Hi, we've got police bomb squads asking for a tracked bomb disposal robot with an arm and a claw, so nobody has to walk up to a suspect bag. We'd build about 40 a year. It has to get through a door with 710 mm clear opening, and the base should be no more than 1.3 m long over its tracks so it can get round corridors. Four officers must be able to lift it into a van, so aim for 140 kg. I want 90 mm of ground clearance, a 25 degree ramp climbed with a load on, at least 2.5 km/h, and it must turn on the spot. It works outdoors in rain and mud, for three hours at an average of 300 W, on 24 V.

The arm has to lift 16 kg half a metre ahead of the tracks and reach a full metre ahead with nothing in the claw. The claw should take things 200 mm wide and be able to turn them over. If power goes, nothing may drop or roll away. It also carries the squad's own water-jet disrupter: 30 mm clamping waist, 48 mm long between its shoulders, under 2.5 N s of recoil left. The operator works by radio and video only, and needs to see the floor ahead and what the claw is doing. Put a stop button on it that kills every drive but leaves the video on.

We want to sell at around €60,000, so parts and labour should stay under €30,000. We're a small sheet-metal and machine shop with two fitters. There's no money for casting dies or injection tools; one simple rubber mould is about the limit.

# The design

**What the brief means in loads**

The load cases are a 16 kg payload (157 N), a 25° ramp, a turn on the spot on dry concrete, and the claw being pressed against the floor by mistake. For sizing I take the robot at 142 kg, the sum of my group estimates. That is over the target, and the check returns to it.

**1. Getting over kerbs inside a 710 mm door**

- Four wheels alone would be lighter. With axles 772 mm apart and the floor 115 mm up, a high kerb edge would ground the hull between them.
- A moulded track with its own sprocket needs tooling we can't pay for.
- So six 4.10-6 tyres run inside two belts. Each belt is a spliced strip of conveyor belting, 112 x 8 mm, with 35 bonded cleats. The cleat uses our one rubber mould. Tyre pressure tensions the belt, and spring-steel guides straddle the tyres.
- The hull is 330 mm wide. Two chain rows fit outside it, under a guard whose face is 220 mm from the middle. The belt starts at 224 mm and ends at 336 mm, so the width is 672 mm.

**2. Two motors, six driven wheels**

- The ramp with payload needs 158 kg x 9.81 x (sin 25° + 0.1 cos 25°) = 796 N, or 66 N m a side at the belt's 167 mm radius.
- Turning at a friction of 1.0 needs 1,393 N x 0.772 / (4 x 0.56) = 480 N, or 80 N m a side.
- Each side gets one 24 V, 500 W hollow-shaft gear motor: 90 N m rated, 160 N m peak, 48 rpm, with a spring brake. Turning on grippy ground therefore takes most of the rating, and the peak stays in hand.
- Six smaller motors would mean six brakes and six amplifier channels, so cost rules them out. Chains (08B-1, 19 teeth) carry the drive from the rear axle to the other two, so the belt doesn't depend on one tyre's grip in the wet.
- Axles are 25 mm 42CrMo4 in pairs of 6205 bearings. An acetal shoe takes up each chain's slack.

**3. A shoulder without a turret**

- The robot turns on its tracks, so a turret would add a slewing bearing, mass and a large seal for a movement we already have.
- At full stretch the shoulder carries about 322 N m from the payload and 270 N m from the arm. A geared joint of that size with a brake would be a special.
- Two catalogue actuators of 3,500 N, anchored in the hull floor, push the lower arm a third of the way up. With the arm level their lever is 169 mm: 7,000 N x 0.169 m = 1,180 N m. Leaned fully back it falls to 92 mm and 640 N m, where the load's lever is shorter too, about 1.2 m at most. Their screws lock themselves.
- The lower arm is a truss of 25 x 2 mm S355 tube, 660 mm between pins. It straddles the actuators.

**4. Reach that can be drawn in**

- A fixed forearm with this reach would be in the way in corridors and in picks close to the tracks. An extender with 350 mm of stroke draws it in.
- One 6,000 N actuator moves the elbow. Its lever is shortest, 60 mm, with the arm straightest, giving 355 N m. The need there is 157 N x 1.39 m + about 106 N m of forearm and claw = 325 N m.
- That actuator can also press the claw into the floor. I size for 700 N. The 30 x 2.5 mm inner tube then sees 700 N x 700 mm / 1,372 mm³ = 357 MPa. That is beyond 6061 aluminium and about half the yield of 42CrMo4, so this tube is alloy steel.
- The forearm beam is 40 x 2 mm S355 box. At its first sleeve holes past the lever plates it sees 700 N x 1,165 mm / 3,080 mm³ = 265 MPa.

**5. A claw that holds without power**

- Two fingers turn on one pin, each on its own self-locking 32:1 worm. One 4 N m motor drives both through equal gears. Each finger gets 26 N m, or 26 / 0.164 = 159 N at the tips.
- A heavy load hangs in the crook of the shut fingers and doesn't rely on friction.
- A 36 mm gear motor rolls the claw through 19 and 57 teeth, with 8.5 N m. A slip ring in the hollow spindle lets it roll without end.
- The disrupter's waist sits in a milled cradle on the forearm, 110 mm to the left so that its rear jet passes the camera hood. Firing needs a separate arming key, and its line is shorted at rest.

**6. Rain, power and sight**

- The actuators need an open slot in the deck, so the battery bay beneath is drained, not sealed. A welded wall with cable glands closes off the electronics, whose hatches have gaskets.
- Two 12.8 V, 50 Ah lithium iron phosphate batteries of 6.5 kg give 1,280 Wh against 900 Wh needed. They are watertight, as their bay isn't, and carry 150 A for ten seconds: the drives' peak of 2 x 60 A, the arm's 25 A and the electronics' 3 A make 148 A. Lead would serve the cost aim, but it adds 19 kg and falls short once aged.
- The stop button drops a contactor and both brakes; radio and cameras keep their own feed.
- Cameras look from the deck, the forearm, the elbow and low in the nose.
- The cables that pass the elbow are round-jacketed and hang in free loops there. A coiled cord follows the extender.

**Making it**

- Hull, decks, hatches and guards: laser-cut aluminium, folded where needed; the hull is welded.
- Truss, forearm and rails: sawn steel tube and laser-cut plate, welded. Pin bores are reamed after welding.
- Axles, pins, housings and hubs: turned. Rims: spun in halves and welded.
- Shoulder cheeks, wrist, claw and cable boxes: milled from solid, as 40 a year can't repay a casting die.
- Roll and claw gears: turned, hobbed and hardened.
- Bought: motors, actuators, worm sets, bearings, chains, tyres, cameras, radios and batteries.

**Assembly and service**

1. Weld and coat the hull, wheels and arm.
2. Close the idle axle units on the bench and fit them from inside the hull.
3. Fit the gear motors, drive axles, sprockets, chains and guards.
4. Fit the electronics tray, actuators and batteries, then the decks and rails.
5. Pin on the lower arm; build claw, wrist and forearm on the bench and pin them on.
6. Lay the arm cables and try them through the whole travel before closing the covers.
7. Fit the wheels, pull the tracks over flat tyres and inflate.

Letting the air out frees a track. With the battery hatch, horn, clamps and leads off, the batteries lift straight out.

**Check against the brief**

- Door, 710 mm: met, 672 mm.
- Base length, 1.3 m: met, 1,162 mm over the cleats.
- Ground clearance, 90 mm: met as drawn, 101 mm under the drain valve. The tyres may settle 11 mm under load; to be measured.
- Mass, 140 kg: **missed**, about 142 kg estimated. Batteries, drive and running gear make up 79 kg of it. Each of four bearers lifts 36 kg. Lifted with 400 N at its rear end, 200 mm past its lug, a rail sees 400 x 200 / 464 = 172 MPa, about half its yield. With lead batteries of 16 kg each it would be 142 + 2 x 9.5 = 161 kg. The last 2 kg must come off the hull plates, once their stiffness is worked out.
- Ramp, 25°: met on torque, 66 of 90 N m; grip, and tipping with the load on, to be tested.
- Speed, 2.5 km/h: met, 3.0 km/h at rated speed.
- Turning on the spot: to be tested on dry concrete.
- Three hours at 300 W: met by calculation, 900 of 1,280 Wh. Aged lithium should keep 80%, or 1,024 Wh, and less in frost; to be tested. Lead would yield about 80% in three hours, and 80% of that once aged: 64% of 1,200 Wh, or 768 Wh.
- 16 kg at half a metre: met by calculation. With the extender in, the elbow needs 157 N x 1.04 m + 106 = 269 of 355 N m, the shoulder at most 504 of 640. At full stretch the elbow has 9% in hand, on an estimated forearm. Tipping there is 16 kg x 1.24 m = 20 kg m, plus 8 for forearm and claw, against 45 from hull and running gear.
- Reach, 1 m: met, about 1.1 m.
- Claw opening, 200 mm: met, 244 mm between the pads.
- Turning things over: to be tested with heavy or slippery things. The claw rolls without end, but 8.5 N m turns 16 kg only if its centre lies within 54 mm of the axis. Beyond that it needs a stronger roll motor.
- Holding without power: met for tracks and arm. On the ramp a loaded side needs 55 N m and its brake holds 4 x 63 = 252; the arm's screws lock themselves. The claw's worms, at a lead angle of 4.8°, lock at rest; if they creep when shaken, the claw motor needs a brake. That and the claw roll's brake are to be tested with an off-centre load.
- Disrupter: the 30 mm bore fits, but the cradle's jaw is as long as the waist, 48 mm, and must be milled shorter to go in; recoil to be tested.
- Stop button: met, as its contactor feeds both tracks and the whole arm, but not the video.
- Rain and mud: to be tested. Only the lift actuators are specified to IP66; the elbow, extender, roll and claw drives still need a protection class.
- Sight: met for picks off the ground, **missed** for higher ones. The wrist hides the shut tips from the forearm cameras, and the horn hides some floor from the deck camera. The nose camera covers both for picks off the ground. For higher picks the elbow camera must move to the wrist; its cable and its view past the rolling claw have to be worked out.
- Cost, €30,000: not costed; parts and hours must be priced before release. Catalogue actuators, two drive motors and parts that need no casting dies serve it; lithium batteries don't.

Two more weak spots. With the elbow folded, its actuator could press about 860 N with the extender out and 1,150 N with it in. The first would take the rear wrist bearing past its static rating, the second both. So the main board sets the elbow's current limit by the potentiometers of elbow and extender, and the elbow never presses the claw with more than 700 N. On the shut tips, 64 mm further out, that torque still puts 670 N x 249 / 46 = 3.6 kN on the rear bearing, past its 3.25 kN, so the 700 N must come down to 620 N, and the limits worked out from it below must come down in step. The limit goes down to 700 / 1,150 = 61% of the actuator's force, and rises to all of it as the arm straightens. A fixed one that cuts 1,150 N to 700 N would leave 355 x 700 / 1,150 = 216 N m at full stretch, too little for the payload. While the elbow holds, the lift actuators could press too: in the pose drawn, 7,000 N x 0.213 m / 1.447 m = 1,030 N. So the main board limits them likewise, there to 700 / 1,030 = 68%. That leaves 700 N x 1.447 m = 1,013 N m, against 157 N x 1.59 m = 250 N m for the payload and at most 270 N m for the arm. The arm can also reach its own hull, so the operator has to watch it. With a hand on a rail or a bomb in the claw that isn't enough: the main board stops the forearm 120 mm and the claw 250 mm short of hull and rails, by the potentiometers of the arm's actuators. A load that sticks out further can still strike them. That stays open: the main board must be told the load's size and keep clear by it. All these limits are to be tested on the first robot.

**Two kilos over, and blind at the fingertips**

The model that follows has neither the wrist camera nor the lighter hull plates yet. Both hold up its release.

design.py (build123d, millimetres) builds the pieces and their assembly, and ends with product, the parts list, where each made piece names the folder of its shop programs. Its other words: bodies: what moves as one, the first standing still; joins: how the copies of a body hold; joints: a tree, each at 0 in the pose drawn; stops: copies that meet at the end of a range; loops: pins that close a linkage; couples: gears, screws, belts and cables; rolls: how it runs on the floor; springs: their two ends; order: each copy with the way it comes from, and how far; show: about six seconds of the product at work; along: threaded on before the wire is fixed; yearly: how many are made in a year; spec: the ratings, loads, sizes and flows of such a product; drives: what moves each axis; tools: tool points with their payload; harnesses: wires and cables with their ends, holds and runs, cut to length; tolerances: datums, sizes and fits that matter, by piece. Part 1 of 6:

FILE: design.py
"""Tracked bomb disposal robot: six driven wheels in two tracks, a truss lower arm, a forearm with an extender, and a rolling claw."""

import math

from build123d import *


O, X, Y, Z = Vector(0, 0, 0), Vector(1, 0, 0), Vector(0, 1, 0), Vector(0, 0, 1)
SIDES = (-1, 1)  # right, left
CUT = Mode.SUBTRACT

# ISO metric screws
PITCH = {3: 0.5, 4: 0.7, 5: 0.8, 6: 1, 8: 1.25, 10: 1.5}
CLEAR = {3: 3.4, 4: 4.5, 5: 5.5, 6: 6.6, 8: 9, 10: 11}
CAP_HEAD = {3: (5.5, 2.5), 4: (7, 3), 5: (8.5, 4), 6: (10, 5), 8: (13, 6), 10: (16, 8)}  # head, key
BUTTON_HEAD = {3: (5.7, 1.65, 2), 4: (7.6, 2.2, 2.5), 5: (9.5, 2.75, 3), 6: (10.5, 3.3, 4), 8: (14, 4.4, 5)}  # head, height, key
SUNK_HEAD, CLINCH_HOLE = 2.24, 8.75  # ISO 10642, in diameters; for clinch nuts M6
LEAD_IN, SLIP, RUN = 0.5, 0.02, 0.05  # chamfer; play of a sliding and of a running fit
EDGE_BREAK = 0.3  # milled on the cut edges of pieces too large to tumble; it isn't drawn
SHAFT_PRESS, SEAT_PRESS = 0.01, 0.02  # of a ball bearing on its shaft (k6) and in aluminium (N7)
FOAM_T, FOAM_GAP, GAP_RING = 3, 2, 10  # gaskets as cut and as squeezed; the rings that keep the gap

# Wheels and tracks
CHAIN_PITCH, CHAIN_LINKS, CHAIN_ROLLER, CHAIN_PLATE, CHAIN_W, SPROCKET_TEETH = 12.7, 80, 8.51, 11.8, 17, 19  # 08B-1
CHAIN_SLACK = 3  # lets a new chain be closed; its shoe takes this up
AXLE_STEP = ((CHAIN_LINKS - SPROCKET_TEETH) * CHAIN_PITCH - CHAIN_SLACK) / 2
SPROCKET_R = CHAIN_PITCH / 2 / math.sin(math.pi / SPROCKET_TEETH)
AXLE_XS = (-AXLE_STEP, 0, AXLE_STEP)
TYRE_R, TYRE_W, BEAD_R, RIM_R, RIM_T, RIM_HALF, RIM_BEND = 163, 104, 76.2, 89, 1.5, 38, 3  # tyre 4.10-6 on a 6 inch rim
BELT_T, BELT_W, TRACK_Y, SPLICE_L = 8, 112, 280, 56
CLEATS, CLEAT_H, CLEAT_FOOT, CLEAT_TOP, CLEAT_END = 35, 24, 34, 10, 10
CLEAT_FIRST, GUIDE_FIRST = 27, 0  # along the top run from the rear axle
GUIDE_T, GUIDE_W, GUIDE_H, GUIDE_SPAN, RIVET_Y, RIVET_D, STRAP_W = 2, 20, 66, 112, 22, 6, 18
AXLE_Z = TYRE_R + BELT_T + CLEAT_H
VALVE_ANGLES, HUB_D, HUB_PLAY, HUB_FLANGE_D, HUB_FLANGE_T = (-3, 130, 12, 60, 200, 310), 40, 0.3, 84, 4
RIM_LINE = [((HUB_D + HUB_PLAY) / 2, RIM_T), (50, RIM_T), (57, 13), (BEAD_R - RIM_T, 25), (BEAD_R - RIM_T, RIM_HALF + RIM_T), (RIM_R - 3, 42), (RIM_R - 1, 47)]
VALVE_AT = (Vector(RIM_LINE[2][0], 0, RIM_LINE[2][1]) + Vector(RIM_LINE[3][0], 0, RIM_LINE[3][1])) / 2
VALVE_WAY, VALVE_HOLE = Vector(RIM_LINE[2][1] - RIM_LINE[3][1], 0, RIM_LINE[3][0] - RIM_LINE[2][0]).normalized(), 11.5

# Hull
HULL_Y, SIDE_T, SKIN, HATCH_T = 165, 6, 3, 2.5
INNER_Y = HULL_Y - SIDE_T
TAIL_X, STEP_X, NOSE_X, FLOOR_Z, DECK_Z, REAR_Z = -490, -140, 470, 115, 382, 450
BELLY = [(TAIL_X, REAR_Z), (TAIL_X, 160), (-450, FLOOR_Z), (420, FLOOR_Z), (NOSE_X, 175), (NOSE_X, DECK_Z)]
LEDGE, PLINTH_T, PLINTH_X, SEAM_X = 15, 8, -298, 36
LEDGE_Y, PLINTH_Z = INNER_Y - LEDGE / 2, REAR_Z + PLINTH_T
PLINTH_SCREWS, REAR_SCREWS, MID_SCREWS, HATCH_SCREWS = (-475, -430, -385, -340), (-288, -224, -160), (-120, -20), (44, 355, 450)
LEDGE_SCREWS, ACCESSORY_HOLES = (-462, -240, -172), [(-226, 418), (-226, 398), (-201, 408)]
CORNER_XS, CORNER_ZS, CORNER_SCREWS = (-486, -436), (408, 435), [(-474, 421), (-448, 421)]
SLOT_XS, SLOT_Y, TROUGH_X, TROUGH_Z = (-115, 54), 47, -205, 402
TROUGH_LEDGE_X, CROSS_SCREWS = TROUGH_X + 0.95, (-76, 0, 76)
CROSS_LEDGE_XS, CROSS_LEDGE_T, HATCH_LUG, HATCH_LUG_L = (-5, 20), 12, (STEP_X - SIDE_T - LEDGE / 2, 64), 24
REAR_HATCH_SCREWS = [*[(x, s * LEDGE_Y) for x in REAR_SCREWS for s in SIDES], *[(REAR_SCREWS[0], y) for y in CROSS_SCREWS], *[(HATCH_LUG[0], s * HATCH_LUG[1]) for s in SIDES],
                     (TROUGH_LEDGE_X - LEDGE / 2, 0)]  # close enough to keep the foam squeezed by 30% all round
BULKHEAD_GLANDS, GLAND_Z = {"radio": -120, "arm trunk": -85, "firing": 64, "drive camera": 92, "horn": 120}, 414
BAY_X, BAY_T, BAY_ZS, BAY_VENT = -72, 2, (340, 366, 386), (0, 280)  # the wall that seals the electrics off from the drained battery bay
BAY_GLANDS, BATTERY_GLANDS = {"right lift": (-24, 200), "left lift": (24, 200), "nose camera": (60, 200)}, [(-100, 316), (100, 316)]
TAIL_ZS, TAIL_SCREWS = (165, 414), [(y, z) for z in (178, 400) for y in (-130, 0, 130)] + [(-130, 256), (130, 256)]
TAIL_OPENING = [(110, 192), (110, 270), (142, 270), (142, 385)]  # half of it; passes the motors and the tray
KEEL_T, KEEL_XS, PAD_L = 15, (25, 362), 90
KEEL_Z = FLOOR_Z + SKIN + KEEL_T
BATTERY, BATTERY_X, BATTERY_Y, BATTERY_SCREWS = (277, 106, 222), AXLE_STEP / 2, 106, (-50, 50)
BATTERY_TOP, TERMINAL_X, TERMINAL_Y, TERMINAL_DROP = FLOOR_Z + SKIN + BATTERY[2], -122, 25, 16
CLAMP_LEG, CLAMP_T, CLAMP_HOLE, CLAMP_WASHER = 30, 5, 18, 3
DRAINS = [(-50, 0), (390, 0)] + [(BATTERY_X, s * (BATTERY_Y - BATTERY[1] / 2 + 5)) for s in SIDES]
DRAIN_D, BAY_DRAIN = 12, (-110, 0)  # a one-way valve lets condensate out of the sealed bay
NOSE_CAMERA_AT, NOSE_CAMERA_THREAD = (115, 205), (20, 18)  # low between the tracks, it sees the floor ahead and the claw from below
RAIL_D, RAIL_WALL, RAIL_L, RAIL_START, RAIL_SLOPE = 22, 1.5, 940, (-520, 480), 3
POST, POST_WALL, POST_X, POST_FOOT, POST_SCREWS, LUG_X, LUG = 25, 2, 216, 352, (361, 374), -310, 20
RAIL_Y = HULL_Y + POST / 2

# Axles, measured outward from the middle of the hull
AXLE_D, COLLAR_D, AXLE_BEARING, SEAL_W, END_FLOAT = 25, 32, (25, 52, 15), 7, 0.5
HOUSING_IN, HOUSING_D, FLANGE_D, FLANGE_T = 95, 62, 96, 11
HOUSING_SCREWS = [(a, b) for a in (-29, 29) for b in (-29, 29)]
COLLAR_IN, SPROCKET_T, SPROCKET_L, CHAIN_YS = HULL_Y - SEAL_W, 7.2, 24, (180, 204)
COLLAR_OUT = CHAIN_YS[0] - SPROCKET_T / 2
HUB_IN, HUB_OUT = COLLAR_OUT + 3 * SPROCKET_L, 305
KEY, KEY_Y, KEY_FLOOR, KEY_TOP = (125, 8, 7), 239.5, 8.5, 15.8  # DIN 6885
GEARBOX_Y, GEARBOX_W, GEARBOX_TOP, MOTOR_RISE, MOTOR_END, SLEEVE_IN, FLATS = 57, 70, 105, 55, 225, 6, 20
DOG_Y, DOG_D, DOG_L = SLEEVE_IN + 8, 5.5, 4  # ISO 4028 M8
PILLARS, TRAY_SCREWS = [(-35, 66), (35, 66)], (-32, 32)
GUARD_Y, GUARD_T, GUARD_ZS, GUARD_X, GUARD_SPACER = 220, 1.5, (140, 244), 440, (10, 2)
SHOE_XS, SHOE_SOLE, SHOE_W, SHOE_H, SHOE_DROP = (-AXLE_STEP / 2, AXLE_STEP / 2), 160, 18, 16, 18
SHOE_Z = AXLE_Z + SPROCKET_R + CHAIN_PLATE / 2 - SHOE_DROP
SHOE_STUDS, STUD_L, STUD_IN = (-70, 70), 80, 13  # 30 more of drop takes up 17 of chain, more than a pitch
JACK_LUG, JACK_Z = (20, 48, 15), 252
GUARD_SCREWS = [(x + a, 183) for x in SHOE_XS for a in (-130, 130)]

# Electrics in the hull
TRAY_XS, TRAY_Y, TRAY_T = (-478, -150), 138, 4
TRAY_Z = AXLE_Z + GEARBOX_TOP + TRAY_T
BOARD_T, BOARD_LIFT, MAIN_BOARD, BRIDGE_BOARD, BOARD_EDGE = 1.6, 10, (110, 204), (90, 56), 5
MAIN_AT, BRIDGE_ATS, AMPLIFIER_AT, CONTACTOR_AT, FUSE_AT = (-405, 0), [(-296, -100), (-200, -100)], (-215, 0), (-290, 98), (-195, 98)
MAIN_PROPS = [(30, -17), (34, 15)]  # under the row of sockets
AMPLIFIER_FEET, UNIT_FEET = [(-47, -45), (-47, 45), (47, -56), (47, 56)], [(-34, 0), (34, 0)]
STOP_AT, KEY_SWITCH_AT, ARMING_AT, PANEL_HOLE = (-464, -26), (-345, -102), (-338, 0), 22.3  # IEC 60947-5-1; both keys stand clear of a palm on the stop button
CHARGE_AT, CHARGE_THREAD = (-464, 34), 16  # M16 x 1.5
THIN_CABLE, LEAD_CABLE, TRUNK_CABLE = 4.3, 5.6, 6.8  # round PUR jackets, on which the glands seal
GLAND_SEAL, JACKET_END = 7, 14  # from the wall to the seal, and from there back to the end of the jacket in a box

# On the decks
RADIO_BOX, JUNCTION_BOX, BOX_H, BOX_WALL, LID_T, BOX_CORNER = (124, 92), (146, 92), 61, 6, 3, 6
BOX_PILLAR, BOX_REBATE = 12, 4
STAND_L, STAND_H, STAND_T, STAND_FOOT_Y, STAND_TOP_Y, STAND_FEET, STAND_TOPS = 76, 60, 5, 95, 138, (-28, 0), (-20, 20)
RADIO_X, RADIO_Y, DRIVE_CAMERA_X = -444, -104, -364
VENT_X, RADIO_GLAND, AERIAL_AT, MODEM_FEET = 28, (-33, 32), (18, 18), [(5, -22), (45, -22)]
SENDER, SENDER_AT, SENDER_FEET, SENDER_SOCKETS = (62, 48, 187), (-443, 119), [(-38, 7), (38, 7)], (152, 172)
SENDER_RING = (30, 2)
MAST_AT, WHIP_AT, MAST_LEAN = (-8, -6), (22, 14), 4
HORN_AT, HORN_FOOT, HORN_SCREWS, MOUNT_H = (16, 106), 8, [(-22, -14), (-22, 14)], 4.4

# Lower arm: x along it from the shoulder
SHOULDER, LOWER_L, LOWER_ANGLE = (-410, 525), 660, 46
CHORD, CHORD_WALL, CHORD_R, TRUSS_Y, CHORD_BEND = 25, 2, 3, 55, 100
TRUSS_IN, TRUSS_OUT = TRUSS_Y - CHORD / 2, TRUSS_Y + CHORD / 2
TOP_CHORD = [(22, 20), (215, 67), (320, 67), (600, 5)]
GUSSET_T, TIE_X, BOSS_D, PIVOT_D, BUSH = 6, 572, 36, 20, (23, 21.5, 30)  # bush: outside, length, flange
CHEEK_IN, CHEEK_T, CHEEK_SCREWS = TRUSS_OUT + 2, 15, (-28, 0, 28)
LIFT_PIN, TRUNNION, TRUNNION_Y, PIN_D, TRUNNION_BUSH = (215, 30), (312, 33), TRUSS_IN + 0.5, 12, (14, 7, 20)
TRUNNION_L, TRUNNION_KEEPER, TRUNNION_BLOCK = 26, 20, (28, 36)
ANCHOR, ANCHOR_SCREWS, LIFT_Y, EYE_W = (222, 163), [(a, b) for a in (-28, 28) for b in (-28, 28)], 24, 24
JUNCTION_AT, JUNCTION_SCREWS, JUNCTION_BOARD = (268, -68), (-28, 28), (0, 11)
JUNCTION_PLUGS = [((-40, -JUNCTION_BOX[1] / 2, 40), -Y)] + [((JUNCTION_BOX[0] / 2, y, 48), X) for y in (-18, 18)]
JUNCTION_GLANDS = {"junction in": ((-JUNCTION_BOX[0] / 2, -14, 40), -X), "elbow": ((JUNCTION_BOX[0] / 2, 8, 24), X), "junction out": ((12, -30, 0), -Z)}
ELBOW_CAMERA_X, SMALL_SCREWS, INSERT_D = 621, (-11, 11), 10

# Forearm: x along it from the elbow
FORE_ANGLE, BEAM, BEAM_WALL, BEAM_R, BEAM_Z, BEAM_XS = 35, 40, 2, 3, 60, (-45, 745)
LEVER_T, LEVER_IN, LEVER_PIN, HUB_Y = 5, 10, (193, -57), TRUSS_IN - 2
TUBE_Y, OUTER_D, OUTER_WALL, OUTER_XS, INNER_D, INNER_WALL, INNER_XS = -60, 40, 3, (-145, 675), 30, 2.5, (440, 1087)
STROKE_IN, STROKE_OUT, SCREW_D, SCREW_LEAD, NUT_HEAD, NUT_SPIGOT = 300, 50, 12, 2, 22, 22
KEY_X, KEY_SEAT, TAIL_SCREW_X, CAP_SCREW_X, NUT_PIN_X = INNER_XS[0] - NUT_HEAD / 2, 14.5, OUTER_XS[0] + 12, OUTER_XS[1] - 15, INNER_XS[0] + 12
CAP_D, SADDLE_XS, SADDLE_SCREWS = 46, (60, 610), (-18, 18)
CORD_TUBE_D, CORD_TUBE_WALL, CORD_TUBE_XS, BAND_XS, COIL_XS = 32, 1.5, (317, 619), (505, 553), (337, 1018)
CORD_Z, CORD_HEAD_D, CORD_HEAD_L = (OUTER_D + CORD_TUBE_D) / 2, 26, 22  # the head passes through the cord's tube
CORD_HEAD_Z = (INNER_D + CORD_HEAD_D) / 2
HOOD_AT, HOOD_TILT, HOOD_L, HOOD_H, HOOD_Y, HOOD_T = (-157, 196), 11, 320, 98, 46, 1.5
HOOD_SKIRT, HOOD_CHIN, HOOD_RELIEF = -4, (46, 40), 2 * HOOD_T + 0.5  # the sides' lower edge, their cut front corner, the gap at the rear corners
PAN_XS, PAN_Z, PAN_T, HOOD_SCREWS, HOOD_SCREW_Z = (35, 250), -28, 4, (45, 127, 209), 16
BRACKET_BOLTS, LAMP_X, LAMP_SCREWS = [(198, -52), (303, -48)], 268, (-20, 20)
CAMERA_SCREWS, CAMERA_FOOT, CAMERA_UP, CAMERA_RIGHT = (200, 236), 11, 5, 3  # aimed at the claw
HOOD_BOX, HOOD_BOX_X, HOOD_BOX_SCREWS = (126, 72), 119, (-44, 44)
HOOD_GLANDS = {"hood in": (10, 50), "cord feed": (-10, 50), "extender": (0, 31)}
SWITCH_X, AIM_X, LUG_Y = 240, 303, -12
DISRUPTER_X, DISRUPTER_RISE, DISRUPTER_TILT, DISRUPTER_D = 712, 4, 22, 30
DISRUPTER_Y = 110  # its counter-jet passes hood and lamp by 9 degrees
BARREL_XS, BARREL_SHOULDER, BREECH_X = (-162, 130), 36, -90
JAW_L, JAW_ZS, JAW_CAP, JAW_SCREWS, CRADLE_SCREWS = 48, (-38, 36), 24, (-26, 27), (-13, 13)
JAW_T, STALK_T, CAP_SETBACK = 34, 26, 1
TERMINALS_Y, TERMINALS_H, TERMINALS_PITCH = DISRUPTER_Y - 26, 8, 28
CRADLE_SLEEVE, LARGE_SLEEVE, SMALL_SLEEVE = (15, 2), (12, 1.5), (8, 1)  # crush sleeves in the beam
CROSS_SLEEVES = [x + a for x in SADDLE_XS for a in SADDLE_SCREWS]
UPRIGHT_SLEEVES = [x + a for x in (SWITCH_X, AIM_X) for a in SMALL_SCREWS]

# Wrist and claw: x along the extender's axis, insides
WRIST_XS, WRIST_Y, FACE_Y, COVER_T, COVER_SINK, COVER_BORE, CROSS_BOLT_X = (1055, 1153), 23, 34, 15, 5, 30, 1071
ROLL_BEARING, TAIL_BEARING, SPINDLE_X = (20, 42, 12), (17, 35, 10), 1108  # the elbow's 700 N at the claw put 3.5 kN on the 6004 and 2.8 kN on the 6003
ROLL_TEETH, PINION_TEETH, ROLL_FACE, ROLL_MOTOR_X = 57, 19, 8, 1136
SHIM = 0.5  # nominal; each pack is chosen at assembly, for an end play of 0.1 at the spindle and under 0.05 at a worm
CAPSULE, CAPSULE_STUB, STUB_SLEEVE, WEB_XS = (12.4, 19.5), (5, 5), 8, (1103, 1106)  # the slip ring lies in the spindle's tail, its stub in a web of the housing
WIRE_WAY, WIRE_WAY_X, WRIST_GLAND = 8, -50, (1094, -5)
ROLL_DROP = (ROLL_TEETH + PINION_TEETH) / 2  # module 1
WRIST_FOOT = -ROLL_DROP - 22
COVER_SCREWS, COVER_DOWELS = [(y, z) for y in (-26, 26) for z in (-26, 26)], [(-23, -ROLL_DROP), (23, -ROLL_DROP)]
PLUG_CLIP, PLUG_TILT, PLUG_D, PLUG_L, PLUG_POST, CLIP_REACH = (1102, 10), 32, 18, 96, 80, 22  # the post holds the plug outside the claw's sweep
ROLL_MOTOR, ROLL_MOTOR_HOLES = (36, 90, 22), [(0, -14), (0, 14)]  # diameter, length, pilot
CLAW_MOTOR, CLAW_MOTOR_HOLES = (42, 80, 25), [(a, b) for a in (-12.5, 12.5) for b in (-12.5, 12.5)]
SHAFT_D, SHAFT_FLAT, CLAW_TEETH, CLAW_FACE, GEAR_HUB = 8, 3, 42, 6, 6
CLAW_X, HEAD_R, HEAD_BACK, HEAD_Y, HEAD_Z, THROAT_X, CLAW_PIN_D = 1244, 41, -63, 41, 37, -15, 10
NECK_D, NECK_X, SPIGOT_D, SPIGOT_L, NECK_SCREW_X, NECK_DOG = 36, -74, 18, 18, -68, (4, 3)  # ISO 4028 M6
WORM_MODULE, WORM_RATIO, WORM_D, WHEEL_FACE = 2, 32, 24, 20  # 26 N m on a wheel is 56 MPa at the roots of its teeth
WHEEL_D = WORM_MODULE * WORM_RATIO
WORM_X, WORM_Y, CLAW_MOTOR_Y = -(WHEEL_D + WORM_D) / 2, CLAW_TEETH / 2, 1.5 * CLAW_TEETH
WHEEL_ROOM, WORM_ROOM, SIDE_COVER_D, SIDE_COVER_T = 71, 29, 75, 6  # 1 of wall stays between a cover's seat and a worm's room
THRUST_BEARING, NOSE_BEARING, NOSE_Z = (10, 30, 9), (10, 19, 5), 24  # angular contact, face to face: either takes a worm's 1100 N; the nose bearing passes the wheel's teeth
NOSE_RING_D, NOSE_BALLS_D, NOSE_RELIEF = 13, 16, 16.5  # over its inner ring and its balls; the head bears on the outer ring alone
CASE_W, PLATE_T, CASE_T = 50, 6, 15
PLATE_SCREWS, CASE_SCREWS = [(a, y) for a in (-13, 13) for y in (-36, 0, 36)], [(a, y) for a in (-21, 21) for y in (0, CLAW_TEETH)]
ROOT_YS, FINGER_BACK, FINGER_BLEND, PALM_ZS, PAD_T, FINGER_DOWELS = (0.25, 10), -2, 9, (62, 108), 3, [(0, -18), (0, 18)]
TIP_X, TIP_ZS, TIP, TIP_SCREWS, CLAW_SHUT = 16, (110, 136), (93, 135), (119, 128), 72
TINE_T, TINE_STEP = 10, 11  # the tips of one finger pass between those of the other
TINE_YS, PALM_W = (TINE_STEP / 2, -1.5 * TINE_STEP), 3 * TINE_STEP + TINE_T


def pitched(x, z, angle, y=0):
    """A frame at x, z whose x axis is raised by angle."""
    return Pos(x, y, z) * Rot(0, -angle, 0)


def at(frame, *point):
    return (frame * Pos(*point)).position


def way(frame, direction):
    return at(frame, direction) - frame.position


def toward(start, end):
    """A frame at start whose x axis points at end."""
    return pitched(start.X, start.Z, math.degrees(math.atan2(end.Z - start.Z, end.X - start.X)))


WORLD = Location()
TROUGH_FOOT = Vector(STEP_X - SIDE_T, 0, TROUGH_Z)
TROUGH = toward(Vector(TROUGH_X, 0, REAR_Z), TROUGH_FOOT)
LOWER = pitched(*SHOULDER, LOWER_ANGLE)
FORE = LOWER * pitched(LOWER_L, 0, -LOWER_ANGLE - FORE_ANGLE)
TUBE = FORE * Pos(0, TUBE_Y, BEAM_Z)
CLAW = TUBE * Pos(CLAW_X, 0, 0)
HOOD_ON_FORE = pitched(*HOOD_AT, -HOOD_TILT)
HOOD = FORE * HOOD_ON_FORE
CRADLE = FORE * pitched(DISRUPTER_X, BEAM_Z, -DISRUPTER_TILT)
LIFT_FOOT, LIFT_HEAD = Vector(ANCHOR[0], 0, ANCHOR[1]), at(LOWER, LIFT_PIN[0], 0, LIFT_PIN[1])
PUSH_FOOT, PUSH_HEAD = at(LOWER, TRUNNION[0], 0, TRUNNION[1]), at(FORE, LEVER_PIN[0], 0, LEVER_PIN[1])
LIFT, PUSH = toward(LIFT_FOOT, LIFT_HEAD), toward(PUSH_FOOT, PUSH_HEAD)
LIFT_L, PUSH_L = (LIFT_HEAD - LIFT_FOOT).length, (PUSH_HEAD - PUSH_FOOT).length
JUNCTION = LOWER * Pos(*JUNCTION_AT, TOP_CHORD[1][1] + CHORD / 2)
RADIO = Plane((RADIO_X, RADIO_Y, PLINTH_Z + STAND_H + RADIO_BOX[0] / 2), x_dir=Z, z_dir=-Y).location
HOOD_CASE = HOOD * Pos(HOOD_BOX_X, 0, PAN_Z + PAN_T)
CAMERA_AIM = Pos(sum(CAMERA_SCREWS) / 2, 0, CAMERA_FOOT - 3) * Rot(0, -CAMERA_UP, -CAMERA_RIGHT)
GEAR_DECK = CLAW * Pos(WORM_X, 0, -HEAD_Z)
PLUG = TUBE * pitched(*PLUG_CLIP, -PLUG_TILT, -WRIST_Y - PLUG_POST)


# Features that the pieces share

def block(xs, ys, zs, mode=Mode.ADD):
    with Locations((sum(xs) / 2, sum(ys) / 2, sum(zs) / 2)):
        Box(abs(xs[1] - xs[0]), abs(ys[1] - ys[0]), abs(zs[1] - zs[0]), mode=mode)


def both(half):
    return -half, half


def rod(d, start, direction, length, mode=Mode.ADD):
    with Locations(Plane(start, z_dir=direction)):
        Cylinder(d / 2, length, align=(Align.CENTER, Align.CENTER, Align.MIN), mode=mode)


def cone(d, end_d, start, direction, length, mode=Mode.ADD):
    with Locations(Plane(start, z_dir=direction)):
        Cone(d / 2, end_d / 2, length, align=(Align.CENTER, Align.CENTER, Align.MIN), mode=mode)


def drill(d, mouths, direction, depth, sink=0):
    """Plain holes; sink is the diameter of a 90 degree countersink or lead-in."""
    for mouth in mouths:
        rod(d, mouth, direction, depth, CUT)
        if sink:
            cone(sink, d, mouth, direction, (sink - d) / 2, CUT)


def seat(d, mouth, direction, depth):
    """A fitting bore with its lead-in."""
    drill(d, [mouth], direction, depth, d + 2 * LEAD_IN)


def tap(d, mouths, direction, depth):
    """Blind threads, with the core hole two pitches deeper."""
    core, deep = d - PITCH[d], depth + 2 * PITCH[d]
    for mouth in mouths:
        rod(d, mouth, direction, depth, CUT)
        rod(core, mouth, direction, deep, CUT)
        cone(core, 0, Vector(mouth) + direction * deep, direction, 0.3 * core, CUT)


def outline(corners, discs=()):
    """A sketch through corners (u, v) or (u, v, radius), with discs (u, v, diameter) added."""
    with BuildSketch(mode=Mode.PRIVATE) as sketch:
        points = [c[:2] for c in corners]
        area = sum(a[0] * b[1] - a[1] * b[0] for a, b in zip(points, points[1:] + points[:1]))
        Polygon(*points[::1 if area > 0 else -1], align=None)
        for u, v, *radius in corners:
            if radius and radius[0]:
                fillet(sketch.vertices().sort_by_distance((u, v, 0))[0], radius[0])
        for u, v, d in discs:
            with Locations((u, v)):
                Circle(d / 2)
    return sketch.sketch


def oblong(us, vs, radius=0):
    return outline([(us[0], vs[0], radius), (us[1], vs[0], radius), (us[1], vs[1], radius), (us[0], vs[1], radius)])


def slot(start, end, width):
    with BuildSketch(mode=Mode.PRIVATE) as sketch:
        SlotCenterPoint((Vector(start) + Vector(end)) / 2, end, width)
    return sketch.sketch


def strip(line, thickness, radius):
    """The section of a bent sheet: one face follows line, the metal lies to its left, radius is inside the bends."""
    points = [Vector(p) for p in line]
    lefts = [Z.cross(b - a).normalized() for a, b in zip(points, points[1:])]
    near, far = [], []
    for point, before, after in zip(points, lefts[:1] + lefts, lefts + lefts[-1:]):
        turn, other = before.cross(after).Z, point + (before + after) * (thickness / (1 + before.dot(after)))
        bent = abs(turn) > 1e-6
        near.append((point.X, point.Y, bent * (radius + thickness * (turn > 0))))
        far.append((other.X, other.Y, bent * (radius + thickness * (turn < 0))))
    return outline(near + far[::-1])


def along_x(sketch, xs, mode=Mode.ADD):
    """Extrudes a sketch in y, z."""
    extrude(Plane.YZ.offset(min(xs)) * sketch, abs(xs[1] - xs[0]), dir=X, mode=mode)


def along_y(sketch, ys, mode=Mode.ADD):
    """Extrudes a sketch in x, z."""
    extrude(Plane.XZ.offset(-min(ys)) * sketch, abs(ys[1] - ys[0]), dir=Y, mode=mode)


def along_z(sketch, zs, mode=Mode.ADD):
    """Extrudes a sketch in x, y."""
    extrude(Plane.XY.offset(min(zs)) * sketch, abs(zs[1] - zs[0]), dir=Z, mode=mode)


def turned(start, *steps, edge=LEAD_IN):
    """A stepped round along z from start; each step is (diameter, where it ends). Both ends are chamfered."""
    line, z = [], start
    for d, end in steps:
        line += [(d / 2, z), (d / 2, end)]
        z = end
    first, last = line[0][0], line[-1][0]
    revolve(Plane.XZ * outline([(0, start), (first - edge, start), (first, start + edge), *line[1:-1], (last, z - edge), (last - edge, z), (0, z)]), Axis.Z)


def square_tube(size, wall, radius):
    return oblong(both(size / 2), both(size / 2), radius) - oblong(both(size / 2 - wall), both(size / 2 - wall), radius - wall)


def polar(radius, angle):
    return radius * math.cos(angle), radius * math.sin(angle)


def circles(part, d, *heights):
    """The round edges of one diameter at those heights."""
    return [e for e in part.edges().filter_by(GeomType.CIRCLE) if abs(2 * e.radius - d) < 0.01 and any(abs(e.arc_center.Z - z) < 0.01 for z in heights)]


def spur_teeth(teeth, backlash=0.08):
    """Involute teeth of module 1 and 20 degrees; one points along +x."""
    pitch, base = teeth / 2, teeth / 2 * math.cos(math.radians(20))
    roll = lambda r: math.tan(math.acos(base / r)) - math.acos(base / r) if r > base else 0
    flank = [(r, (math.pi / 2 - backlash) / teeth + roll(pitch) - roll(r)) for r in (pitch - 1.25, pitch - 0.5, pitch, pitch + 0.5, pitch + 1)]
    tooth = [(r, -a) for r, a in flank] + flank[::-1]
    return outline([polar(r, a + k * math.tau / teeth) for k in range(teeth) for r, a in tooth])


def corners(size, edge):
    return [(a * (size[0] / 2 - edge), b * (size[1] / 2 - edge)) for a in SIDES for b in SIDES]


BELT_R = TYRE_R + BELT_T / 2
BELT_L = 4 * AXLE_STEP + math.tau * BELT_R


def round_track(first):
    """Evenly spaced frames on the inside of the belt, z outward, from first along the top run."""
    frames = []
    for k in range(CLEATS):
        half, s = divmod((first + k * BELT_L / CLEATS) % BELT_L, BELT_L / 2)
        bend = math.degrees(max(s - 2 * AXLE_STEP, 0) / BELT_R)
        frames.append(Rot(0, 180 * half, 0) * Pos(min(s - AXLE_STEP, AXLE_STEP), 0, 0) * Rot(0, bend, 0) * Pos(0, 0, TYRE_R))
    return frames


def rail_z(x):
    return RAIL_START[1] - (x - RAIL_START[0]) * math.tan(math.radians(RAIL_SLOPE))


# Hull

def make_hull_side():
    with BuildPart() as side:
        along_y(outline([BELLY[0], *[(*p, 2 * SKIN) for p in BELLY[1:-1]], BELLY[-1], (STEP_X, DECK_Z), (STEP_X, REAR_Z)]), both(SIDE_T / 2))
        face = lambda points: [(x, -SIDE_T / 2, z) for x, z in points]
        drill(HOUSING_D + 0.5, face((x, AXLE_Z) for x in AXLE_XS), Y, SIDE_T)
        drill(CLEAR[6], face((x + a, AXLE_Z + b) for x in AXLE_XS for a, b in HOUSING_SCREWS), Y, SIDE_T)
        drill(CLEAR[8], face((AXLE_XS[0] + a, AXLE_Z + b) for a, b in PILLARS), Y, SIDE_T)
        drill(CLINCH_HOLE, face((BATTERY_X + a, BATTERY_TOP + CLAMP_HOLE) for a in BATTERY_SCREWS), Y, SIDE_T)
        drill(5, face(GUARD_SCREWS + [(POST_X, z) for z in POST_SCREWS]), Y, SIDE_T)
        drill(CLEAR[5] + 0.5, face((x, REAR_Z - LEDGE / 2) for x in LEDGE_SCREWS), Y, SIDE_T)
        drill(4, face(ACCESSORY_HOLES + CORNER_SCREWS), Y, SIDE_T)
    return side.part


def make_corner_cover():
    with BuildPart() as cover:
        along_y(oblong(CORNER_XS, CORNER_ZS, 2), both(HATCH_T / 2))
        drill(CLEAR[4], [(x, -HATCH_T / 2, z) for x, z in CORNER_SCREWS], Y, HATCH_T)
    return cover.part


def tail_opening():
    return outline([(y, z, 8) for y, z in TAIL_OPENING] + [(-y, z, 8) for y, z in TAIL_OPENING[::-1]])


def make_hull_belly():
    with BuildPart() as belly:
        along_y(strip(BELLY, SKIN, SKIN), both(INNER_Y))
        drill(CLEAR[8] + 1, [(ANCHOR[0] + a, b, FLOOR_Z) for a, b in ANCHOR_SCREWS], Z, SKIN)
        drill(DRAIN_D, [(*p, FLOOR_Z) for p in (*DRAINS, BAY_DRAIN)], Z, SKIN)
        drill(NOSE_CAMERA_THREAD[0] + 0.3, [(NOSE_X, *NOSE_CAMERA_AT)], -X, SKIN)
        along_x(tail_opening(), (TAIL_X, TAIL_X + SKIN), CUT)
        drill(CLINCH_HOLE, [(TAIL_X, *p) for p in TAIL_SCREWS], X, SKIN)
    return belly.part


def make_tail_hatch():
    with BuildPart() as hatch:
        along_x(oblong(both(INNER_Y), TAIL_ZS, 8), (-HATCH_T, 0))
        drill(CLEAR[6] + 0.4, [(0, *p) for p in TAIL_SCREWS], -X, HATCH_T)
    return hatch.part


def make_tail_gasket():
    with BuildPart() as gasket:
        along_x(oblong(both(INNER_Y), TAIL_ZS, 8), (-FOAM_T, 0))
        along_x(tail_opening(), (-FOAM_T, 0), CUT)
        drill(GAP_RING + 0.5, [(0, *p) for p in TAIL_SCREWS], -X, FOAM_T)
    return gasket.part


def make_keel():
    """Carries the actuators' anchor and frames both batteries"""
    with BuildPart() as keel:
        along_z(oblong(KEEL_XS, both(INNER_Y), 10), (0, KEEL_T))
        for s in SIDES:
            block([BATTERY_X + a for a in both(BATTERY[0] / 2 + FOAM_GAP)], (s * (BATTERY_Y - BATTERY[1] / 2 - FOAM_GAP), s * HULL_Y), (0, KEEL_T), CUT)
        drill(CLEAR[8] + 1, [(ANCHOR[0] + a, b, 0) for a, b in ANCHOR_SCREWS], Z, KEEL_T)
    return keel.part


def make_battery_pad():
    """Takes up the battery's tolerance in the keel"""
    with BuildPart() as pad:
        block(both(KEEL_T / 2), both(PAD_L / 2), (0, FOAM_T))
    return pad.part


def make_bulkhead():
    with BuildPart() as wall:
        block((STEP_X - SIDE_T, STEP_X), both(INNER_Y), (DECK_Z - 6, REAR_Z))
        along_x(oblong(both(SLOT_Y), (TROUGH_Z, REAR_Z + 10), SKIN), (STEP_X - SIDE_T, STEP_X), CUT)
        drill(12, [(STEP_X, y, GLAND_Z) for y in BULKHEAD_GLANDS.values()], -X, SIDE_T)  # M12 x 1.5
    return wall.part


def make_bay_wall():
    """Welded tight all round; its roof sheds what falls through the actuators' slot into the battery bay"""
    (eaves, ridge, top), back = BAY_ZS, STEP_X - SIDE_T
    with BuildPart() as wall:
        along_y(strip([(BAY_X, FLOOR_Z + SKIN), (BAY_X, eaves), (back, ridge), (back, top)], BAY_T, BAY_T), both(INNER_Y))
        for d, points in ((12.3, BAY_GLANDS.values()), (16.3, BATTERY_GLANDS), (CLEAR[6], [BAY_VENT])):
            drill(d, [(BAY_X, *p) for p in points], -X, BAY_T)
    return wall.part


def make_trough():
    """Closes the notch in which the lift actuators lie when the arm leans back"""
    length, corner, edge = at(TROUGH.inverse(), TROUGH_FOOT).X, at(TROUGH.inverse(), TROUGH_FOOT.X, 0, REAR_Z), SLOT_Y + SKIN
    start, end = corner.X * SKIN / corner.Z, length - (length - corner.X) * SKIN / corner.Z
    with BuildPart() as trough:
        along_x(strip([(-edge, 60), (-edge, -SKIN), (edge, -SKIN), (edge, 60)], SKIN, SKIN), (start, end))
        along_y(outline([(start, -SKIN), (end, -SKIN), (end, SKIN), (corner.X, corner.Z), (start, SKIN)]), both(HULL_Y), Mode.INTERSECT)
    return trough.part


def ledge(xs, screws):
    with BuildPart() as bar:
        block(xs, both(LEDGE / 2), (-LEDGE, 0))
        drill(6, [(x, 0, 0) for x in screws if xs[0] < x < xs[1]], -Z, LEDGE)
    return bar.part


def make_rear_ledge():
    with BuildPart() as bar:
        add(ledge((TAIL_X + 6, STEP_X - 10), (*PLINTH_SCREWS, LUG_X, *REAR_SCREWS)))
        drill(5, [(x, -LEDGE / 2, -LEDGE / 2) for x in LEDGE_SCREWS], Y, LEDGE)
    return bar.part


def make_middle_ledge():
    return ledge((STEP_X + 8, SEAM_X + 16), MID_SCREWS + HATCH_SCREWS)


def make_front_ledge():
    return ledge((340, NOSE_X - 8), HATCH_SCREWS)


def make_cross_ledge():
    """Lies under the seam between the shoulder deck and the rear hatch"""
    with BuildPart() as bar:
        block(CROSS_LEDGE_XS, both(INNER_Y - LEDGE), (-CROSS_LEDGE_T, 0))
        drill(6, [(REAR_SCREWS[0] - PLINTH_X, y, 0) for y in CROSS_SCREWS], -Z, CROSS_LEDGE_T)
    return bar.part


def make_trough_ledge():
    """Carries the rear gasket past the head of the trough"""
    with BuildPart() as bar:
        block((-LEDGE, 0), both(SLOT_Y + 5), (-LEDGE, 0))
        drill(6, [-X * LEDGE / 2], -Z, LEDGE)
    return bar.part


def make_hatch_lug():
    """Behind the bulkhead, it holds the rear hatch down beside the trough"""
    with BuildPart() as lug:
        block(both(LEDGE / 2), both(HATCH_LUG_L / 2), (-LEDGE, 0))
        drill(6, [O], -Z, LEDGE)
    return lug.part


def make_shoulder_deck():
    with BuildPart() as deck:
        along_z(oblong((TAIL_X, PLINTH_X), both(HULL_Y), 2), (0, PLINTH_T))
        drill(CLEAR[6] + 0.4, [(x, s * LEDGE_Y, 0) for x in (*PLINTH_SCREWS, LUG_X) for s in SIDES], Z, PLINTH_T)
        drill(CLEAR[8], [(SHOULDER[0] + a, s * (CHEEK_IN + CHEEK_T / 2), 0) for a in CHEEK_SCREWS for s in SIDES], Z, PLINTH_T)
        drill(PANEL_HOLE, [(*p, 0) for p in (STOP_AT, KEY_SWITCH_AT, ARMING_AT, SENDER_AT)], Z, PLINTH_T)
        drill(CHARGE_THREAD, [(*CHARGE_AT, 0)], Z, PLINTH_T)
        drill(5, [(SENDER_AT[0] + a, SENDER_AT[1] + b, 0) for a, b in SENDER_FEET], Z, PLINTH_T)
        drill(5, [(x - s * a, s * STAND_FOOT_Y, 0) for x, s in zip((RADIO_X, DRIVE_CAMERA_X), SIDES) for a in STAND_FEET], Z, PLINTH_T)
    return deck.part


def on_ledges(xs):
    return [(x, s * LEDGE_Y) for x in xs for s in SIDES]


def deck_plate(xs, screws, notch):
    with BuildPart() as plate:
        along_z(oblong((xs[0] + 0.5, xs[1] - 0.5), both(HULL_Y), 2), (0, HATCH_T))
        along_z(oblong(notch, both(SLOT_Y), 6), (0, HATCH_T), CUT)
        drill(CLEAR[6] + 0.4, [(*p, 0) for p in screws], Z, HATCH_T)
    return plate.part


def make_rear_hatch():
    return deck_plate((PLINTH_X, STEP_X), REAR_HATCH_SCREWS, (TROUGH_X + 8, 0))  # drips into the trough


def make_rear_gasket():
    lug_x, lug_y = HATCH_LUG[0] - LEDGE / 2 - 2, HATCH_LUG[1] + HATCH_LUG_L / 2
    window = [(PLINTH_X + CROSS_LEDGE_XS[1], 142), (STEP_X - 8, 142), (STEP_X - 8, lug_y), (lug_x, lug_y), (lug_x, SLOT_Y + 5), (TROUGH_X - 16, SLOT_Y + 5)]
    with BuildPart() as gasket:
        along_z(oblong((PLINTH_X, STEP_X - 0.5), both(HULL_Y), 2), (0, FOAM_T))
        along_z(oblong((TROUGH_X + 8, 0), both(SLOT_Y), 6), (0, FOAM_T), CUT)
        along_z(outline([(x, y, 3) for x, y in window] + [(x, -y, 3) for x, y in window[::-1]]), (0, FOAM_T), CUT)
        drill(GAP_RING + 0.5, [(*p, 0) for p in REAR_HATCH_SCREWS], Z, FOAM_T)
    return gasket.part


def make_middle_deck():
    with BuildPart() as deck:
        add(deck_plate((STEP_X, SEAM_X), on_ledges(MID_SCREWS), SLOT_XS))
        drill(CLINCH_HOLE, [(HORN_AT[0] + a, HORN_AT[1] + b, 0) for a, b in HORN_SCREWS], Z, HATCH_T)
    return deck.part


def make_battery_hatch():
    return deck_plate((SEAM_X, NOSE_X), on_ledges(HATCH_SCREWS), SLOT_XS)


def make_battery_clamp():
    with BuildPart() as angle:
        along_x(outline([(0, 0), (CLAMP_LEG, 0), (CLAMP_LEG, CLAMP_T), (CLAMP_T, CLAMP_T), (CLAMP_T, CLAMP_LEG), (0, CLAMP_LEG)]), both(70))
        drill(10, [(a, 0, CLAMP_HOLE) for a in BATTERY_SCREWS], Y, CLAMP_T)  # wide, so that the clamp is set down on its battery
        drill(10, [(s * (POST_X - BATTERY_X), 0, POST_SCREWS[0] - BATTERY_TOP) for s in SIDES], Y, CLAMP_T)  # clear the tips of the rail posts' screws
    return angle.part


def make_electronics_tray():
    feet = lambda middle, holes: [(middle[0] + a, middle[1] + b, 0) for a, b in holes]
    with BuildPart() as tray:
        along_x(strip([(TRAY_Y, -25), (TRAY_Y, 0), (-TRAY_Y, 0), (-TRAY_Y, -25)], TRAY_T, TRAY_T), TRAY_XS)
        drill(CLEAR[6] + 0.4, [(AXLE_XS[0] + a, s * GEARBOX_Y, 0) for a in TRAY_SCREWS for s in SIDES], -Z, TRAY_T)
        drill(3, feet(MAIN_AT, corners(MAIN_BOARD, BOARD_EDGE) + MAIN_PROPS) + [p for b in BRIDGE_ATS for p in feet(b, corners(BRIDGE_BOARD, BOARD_EDGE))], -Z, TRAY_T)
        drill(4, feet(AMPLIFIER_AT, AMPLIFIER_FEET) + feet(CONTACTOR_AT, UNIT_FEET) + feet(FUSE_AT, UNIT_FEET), -Z, TRAY_T)
        for (x, y), size in ((MAIN_AT, (50, 84)), *[(middle, (64, 36)) for middle in BRIDGE_ATS]):  # air to the boards' undersides
            along_z(oblong((x - size[0] / 2, x + size[0] / 2), (y - size[1] / 2, y + size[1] / 2), 8), (-TRAY_T, 0), CUT)
    return tray.part


def make_rail():
    with BuildPart() as rail:
        rod(RAIL_D, O, X, RAIL_L)
        drill(RAIL_D - 2 * RAIL_WALL, [O], X, RAIL_L)
    return rail.part


def rail_post(side):
    """The rail lies in a saddle in its top."""
    mouths = [(0, side * POST / 2, z - POST_FOOT) for z in POST_SCREWS]
    with BuildPart() as post:
        along_z(square_tube(POST, POST_WALL, 3), (0, rail_z(POST_X + POST / 2) - POST_FOOT))
        drill(RAIL_D, [(-POST, 0, rail_z(POST_X - POST) - POST_FOOT)], way(Rot(0, RAIL_SLOPE, 0), X), 2 * POST)
        drill(CLEAR[5], mouths, Y * -side, POST)
        drill(10, mouths, Y * -side, POST_WALL)  # pass the screws' heads
    return post.part


def make_right_rail_post():
    return rail_post(-1)


def make_left_rail_post():
    return rail_post(1)


def make_rail_lug():
    with BuildPart() as lug:
        block(both(LUG / 2), both(RAIL_Y - RAIL_D / 2 - LEDGE_Y), (0, LUG))
        drill(CLEAR[6] + 0.4, [O], Z, LUG)
    return lug.part


def make_stand():
    with BuildPart() as stand:
        along_x(strip([(-160, STAND_H - STAND_T), (-114, STAND_H - STAND_T), (-114, 0), (-87, 0)], STAND_T, 1.5 * STAND_T), both(STAND_L / 2))
        drill(CLEAR[5], [(a, -STAND_FOOT_Y, 0) for a in STAND_FEET] + [(a, -STAND_TOP_Y, STAND_H - STAND_T) for a in STAND_TOPS], Z, STAND_T)
    return stand.part


def box_room(size, grow=0):
    """The room inside a box, with a screw pillar in each corner; grow widens it all round."""
    a, b, pillar = size[0] / 2 - BOX_WALL + grow, size[1] / 2 - BOX_WALL + grow, BOX_PILLAR + grow * (2 - math.sqrt(2))
    half = [(a, b - pillar), (a - pillar, b), (pillar - a, b), (-a, b - pillar)]
    return outline([(s * u, s * v, 10 + grow) for s in SIDES for u, v in half])


def enclosure(size):
    """An open box; the lid lands on its rim, and the gasket lies in a rebate inside the screws."""
    with BuildPart() as box:
        along_z(oblong(both(size[0] / 2), both(size[1] / 2), BOX_CORNER), (0, BOX_H))
        along_z(box_room(size), (BOX_WALL, BOX_H), CUT)
        along_z(box_room(size, BOX_REBATE), (BOX_H - FOAM_GAP, BOX_H), CUT)
        tap(4, [(*p, BOX_H) for p in corners(size, BOX_CORNER)], -Z, 9)
    return box.part


def box_gasket(size):
    with BuildPart() as gasket:
        along_z(box_room(size, BOX_REBATE - 0.3), (0, FOAM_T))
        along_z(box_room(size), (0, FOAM_T), CUT)
    return gasket.part


def make_radio_gasket():
    return box_gasket(RADIO_BOX)


def make_junction_gasket():
    return box_gasket(JUNCTION_BOX)


def make_hood_box_gasket():
    return box_gasket(HOOD_BOX)


def lid(size):
    with BuildPart() as plate:
        along_z(oblong(both(size[0] / 2), both(size[1] / 2), BOX_CORNER), (0, LID_T))
        drill(CLEAR[4], [(*p, 0) for p in corners(size, BOX_CORNER)], Z, LID_T)
    return plate.part


def make_radio_box():
    length, width = RADIO_BOX
    with BuildPart() as box:
        add(enclosure(RADIO_BOX))
        drill(5, [(-length / 2, a, STAND_TOP_Y + RADIO_Y) for a in STAND_TOPS], X, BOX_WALL)
        drill(12, [(RADIO_GLAND[0], -width / 2, RADIO_GLAND[1])], Y, BOX_WALL)  # M12 x 1.5
        drill(CLEAR[6], [(length / 2, *AERIAL_AT)], -X, BOX_WALL)
        drill(4, [(*p, 0) for p in MODEM_FEET], Z, BOX_WALL)
    return box.part


def make_radio_lid():
    with BuildPart() as plate:
        add(lid(RADIO_BOX))
        drill(CLEAR[6], [X * VENT_X], Z, LID_T)
    return plate.part


def make_junction_box():
    with BuildPart() as box:
        add(enclosure(JUNCTION_BOX))
        for mouth, out in JUNCTION_GLANDS.values():
            drill(12, [mouth], -out, BOX_WALL)  # M12 x 1.5
        for mouth, out in JUNCTION_PLUGS:
            drill(4, [mouth], -out, BOX_WALL)
        drill(CLEAR[5], [(a, -TRUSS_Y - JUNCTION_AT[1], 0) for a in JUNCTION_SCREWS], Z, BOX_WALL)
        drill(3, [(JUNCTION_BOARD[0] + a, JUNCTION_BOARD[1] + b, 0) for a, b in corners(BRIDGE_BOARD, BOARD_EDGE)], Z, BOX_WALL)
    return box.part


def make_junction_lid():
    return lid(JUNCTION_BOX)


def make_hood_box():
    """Seals the extender's bridge board in, under the hood"""
    with BuildPart() as box:
        add(enclosure(HOOD_BOX))
        drill(12, [(-HOOD_BOX[0] / 2, *p) for p in HOOD_GLANDS.values()], X, BOX_WALL + 2)  # M12 x 1.5
        drill(5, [X * a for a in HOOD_BOX_SCREWS], Z, BOX_WALL)
        drill(3, [(*p, 0) for p in corners(BRIDGE_BOARD, BOARD_EDGE)], Z, BOX_WALL)
    return box.part


def make_hood_box_lid():
    return lid(HOOD_BOX)


def board(size, props=()):
    with BuildPart() as laminate:
        block(both(size[0] / 2), both(size[1] / 2), (0, BOARD_T))
        drill(3.2, [(*p, 0) for p in (*corners(size, BOARD_EDGE), *props)], Z, BOARD_T)
    return laminate.part


def make_main_board():
    return board(MAIN_BOARD, MAIN_PROPS)


def make_bridge_board():
    return board(BRIDGE_BOARD)


# Running gear

def make_axle_housing():
    _, outside, width = AXLE_BEARING
    with BuildPart() as housing:
        turned(HOUSING_IN, (HOUSING_D, INNER_Y - FLANGE_T), (FLANGE_D, INNER_Y), (HOUSING_D, HULL_Y))
        drill(outside - 7, [Z * HOUSING_IN], Z, HULL_Y)
        seat(outside + SLIP, Z * HOUSING_IN, Z, width + END_FLOAT)  # bearing 6205, floating
        seat(outside - SEAT_PRESS, Z * HULL_Y, -Z, width + SEAL_W)  # bearing 6205 and seal 32 x 52 x 6
        drill(6, [(b, a, INNER_Y) for a, b in HOUSING_SCREWS], -Z, FLANGE_T)
    return housing.part


def axle(*inboard):
    end = HUB_OUT - 0.5
    with BuildPart() as shaft:
        turned(*inboard, (AXLE_D + SHAFT_PRESS, COLLAR_IN), (COLLAR_D, COLLAR_OUT), (AXLE_D - SLIP, end), edge=1)
        along_x(slot((0, KEY_Y - (KEY[0] - KEY[1]) / 2), (0, KEY_Y + (KEY[0] - KEY[1]) / 2), KEY[1]), (KEY_FLOOR, AXLE_D), CUT)
        tap(10, [Z * end], -Z, 20)
    return shaft.part


def make_axle():
    with BuildPart() as shaft:
        add(axle(HOUSING_IN + 0.5))
        tap(10, [Z * (HOUSING_IN + 0.5)], Z, 20)
    return shaft.part

def make_drive_axle():
    with BuildPart() as shaft:
        add(axle(SLEEVE_IN, (AXLE_D - RUN, HOUSING_IN), (AXLE_D - SLIP, COLLAR_IN - AXLE_BEARING[2] - 1)))  # slides through its inboard bearing
        for s in SIDES:
            block((s * (FLATS - RUN) / 2, s * AXLE_D), both(AXLE_D), (0, HOUSING_IN - 8), CUT)
        drill(DOG_D + 1, [(AXLE_D / 2, 0, DOG_Y)], -X, AXLE_D)  # the set screw's dog keeps the axle from pulling out
    return shaft.part


def sleeve(outside, bore, length):
    with BuildPart() as ring:
        turned(0, (outside, length))
        seat(bore, O, Z, length)
        seat(bore, Z * length, -Z, length)
    return ring.part


def keyed_sleeve(outside, length):
    with BuildPart() as ring:
        add(sleeve(outside, AXLE_D, length))
        block((0, KEY_TOP), both(KEY[1] / 2), (0, length), CUT)
    return ring.part


def make_bearing_spacer():
    return sleeve(31, AXLE_D + 0.5, COLLAR_IN - HOUSING_IN - 2 * AXLE_BEARING[2])


def make_torque_pillar():
    return sleeve(25, CLEAR[8], INNER_Y - GEARBOX_Y - GEARBOX_W / 2)


def make_sprocket_spacer():
    return keyed_sleeve(38, SPROCKET_L)


def make_wheel_hub():
    return keyed_sleeve(HUB_D, HUB_OUT - HUB_IN)


def make_hub_flange():
    """Backs the rim against the side forces of skid steering"""
    with BuildPart() as flange:
        rod(HUB_FLANGE_D, O, Z, HUB_FLANGE_T)
        drill(HUB_D + HUB_PLAY, [O], Z, HUB_FLANGE_T)
    return flange.part


def make_inner_rim():
    with BuildPart() as rim:
        revolve(Plane.XZ * strip(RIM_LINE[::-1], RIM_T, RIM_BEND), Axis.Z)
    return rim.part


def make_outer_rim():
    with BuildPart() as rim:
        add(make_inner_rim())
        drill(VALVE_HOLE, [VALVE_AT + VALVE_WAY], -VALVE_WAY, 4)  # valve TR412
    return rim.part


def make_chain_guard():
    depth, (low, high), relief = GUARD_Y - HULL_Y - 0.5, GUARD_ZS, 2 * GUARD_T + 1
    with BuildPart() as guard:
        along_x(strip([(-depth, (low - high) / 2), (0, (low - high) / 2), (0, (high - low) / 2), (-depth, (high - low) / 2)], GUARD_T, GUARD_T), both(GUARD_X - relief))
        along_z(strip([(GUARD_X, -depth), (GUARD_X, 0), (-GUARD_X, 0), (-GUARD_X, -depth)], GUARD_T, GUARD_T), both((high - low) / 2 - relief))
        drill(50, [(x, 0, AXLE_Z - (low + high) / 2) for x in AXLE_XS], -Y, GUARD_T)
        drill(CLEAR[5], [(x, 0, z - (low + high) / 2) for x, z in GUARD_SCREWS], -Y, GUARD_T)
        for x in (x + a for x in SHOE_XS for a in SHOE_STUDS):
            along_z(slot((x, -2 * depth), (x, CHAIN_YS[1] - GUARD_Y), 10), (0, high - low), CUT)
    return guard.part


def make_guard_spacer():
    return crush_sleeve(*GUARD_SPACER, GUARD_Y - GUARD_T - HULL_Y)


def make_chain_shoe():
    """Two studs jack it down on the chain's upper run, the slack one when driving ahead"""
    half = [(SHOE_SOLE / 2, 0, 40), (SHOE_SOLE / 2 + 18, 9, 2), (SHOE_SOLE / 2 + 18, SHOE_H, 2)]
    with BuildPart() as shoe:
        along_y(outline(half + [(-x, z, r) for x, z, r in half[::-1]]), both(SHOE_W / 2))
        drill(8, [X * a for a in SHOE_STUDS], Z, SHOE_H)
    return shoe.part


def make_jack_lug():
    """Has a hole over either row of chain"""
    with BuildPart() as lug:
        block(both(JACK_LUG[0] / 2), (0, JACK_LUG[1]), (0, JACK_LUG[2]))
        drill(CLEAR[8], [Y * (y - HULL_Y) for y in CHAIN_YS], Z, JACK_LUG[2])
    return lug.part


def make_track_belt():
    with BuildPart() as belt:
        along_y(slot((-AXLE_STEP, 0), (AXLE_STEP, 0), 2 * (TYRE_R + BELT_T)), both(BELT_W / 2))
        along_y(slot((-AXLE_STEP, 0), (AXLE_STEP, 0), 2 * TYRE_R), both(BELT_W / 2), CUT)
        with Locations(*[place * Pos(0, s * RIVET_Y, BELT_T / 2) for place in round_track(GUIDE_FIRST) for s in SIDES]):
            Cylinder(RIVET_D / 2, BELT_T + 2, mode=CUT)
    return belt.part
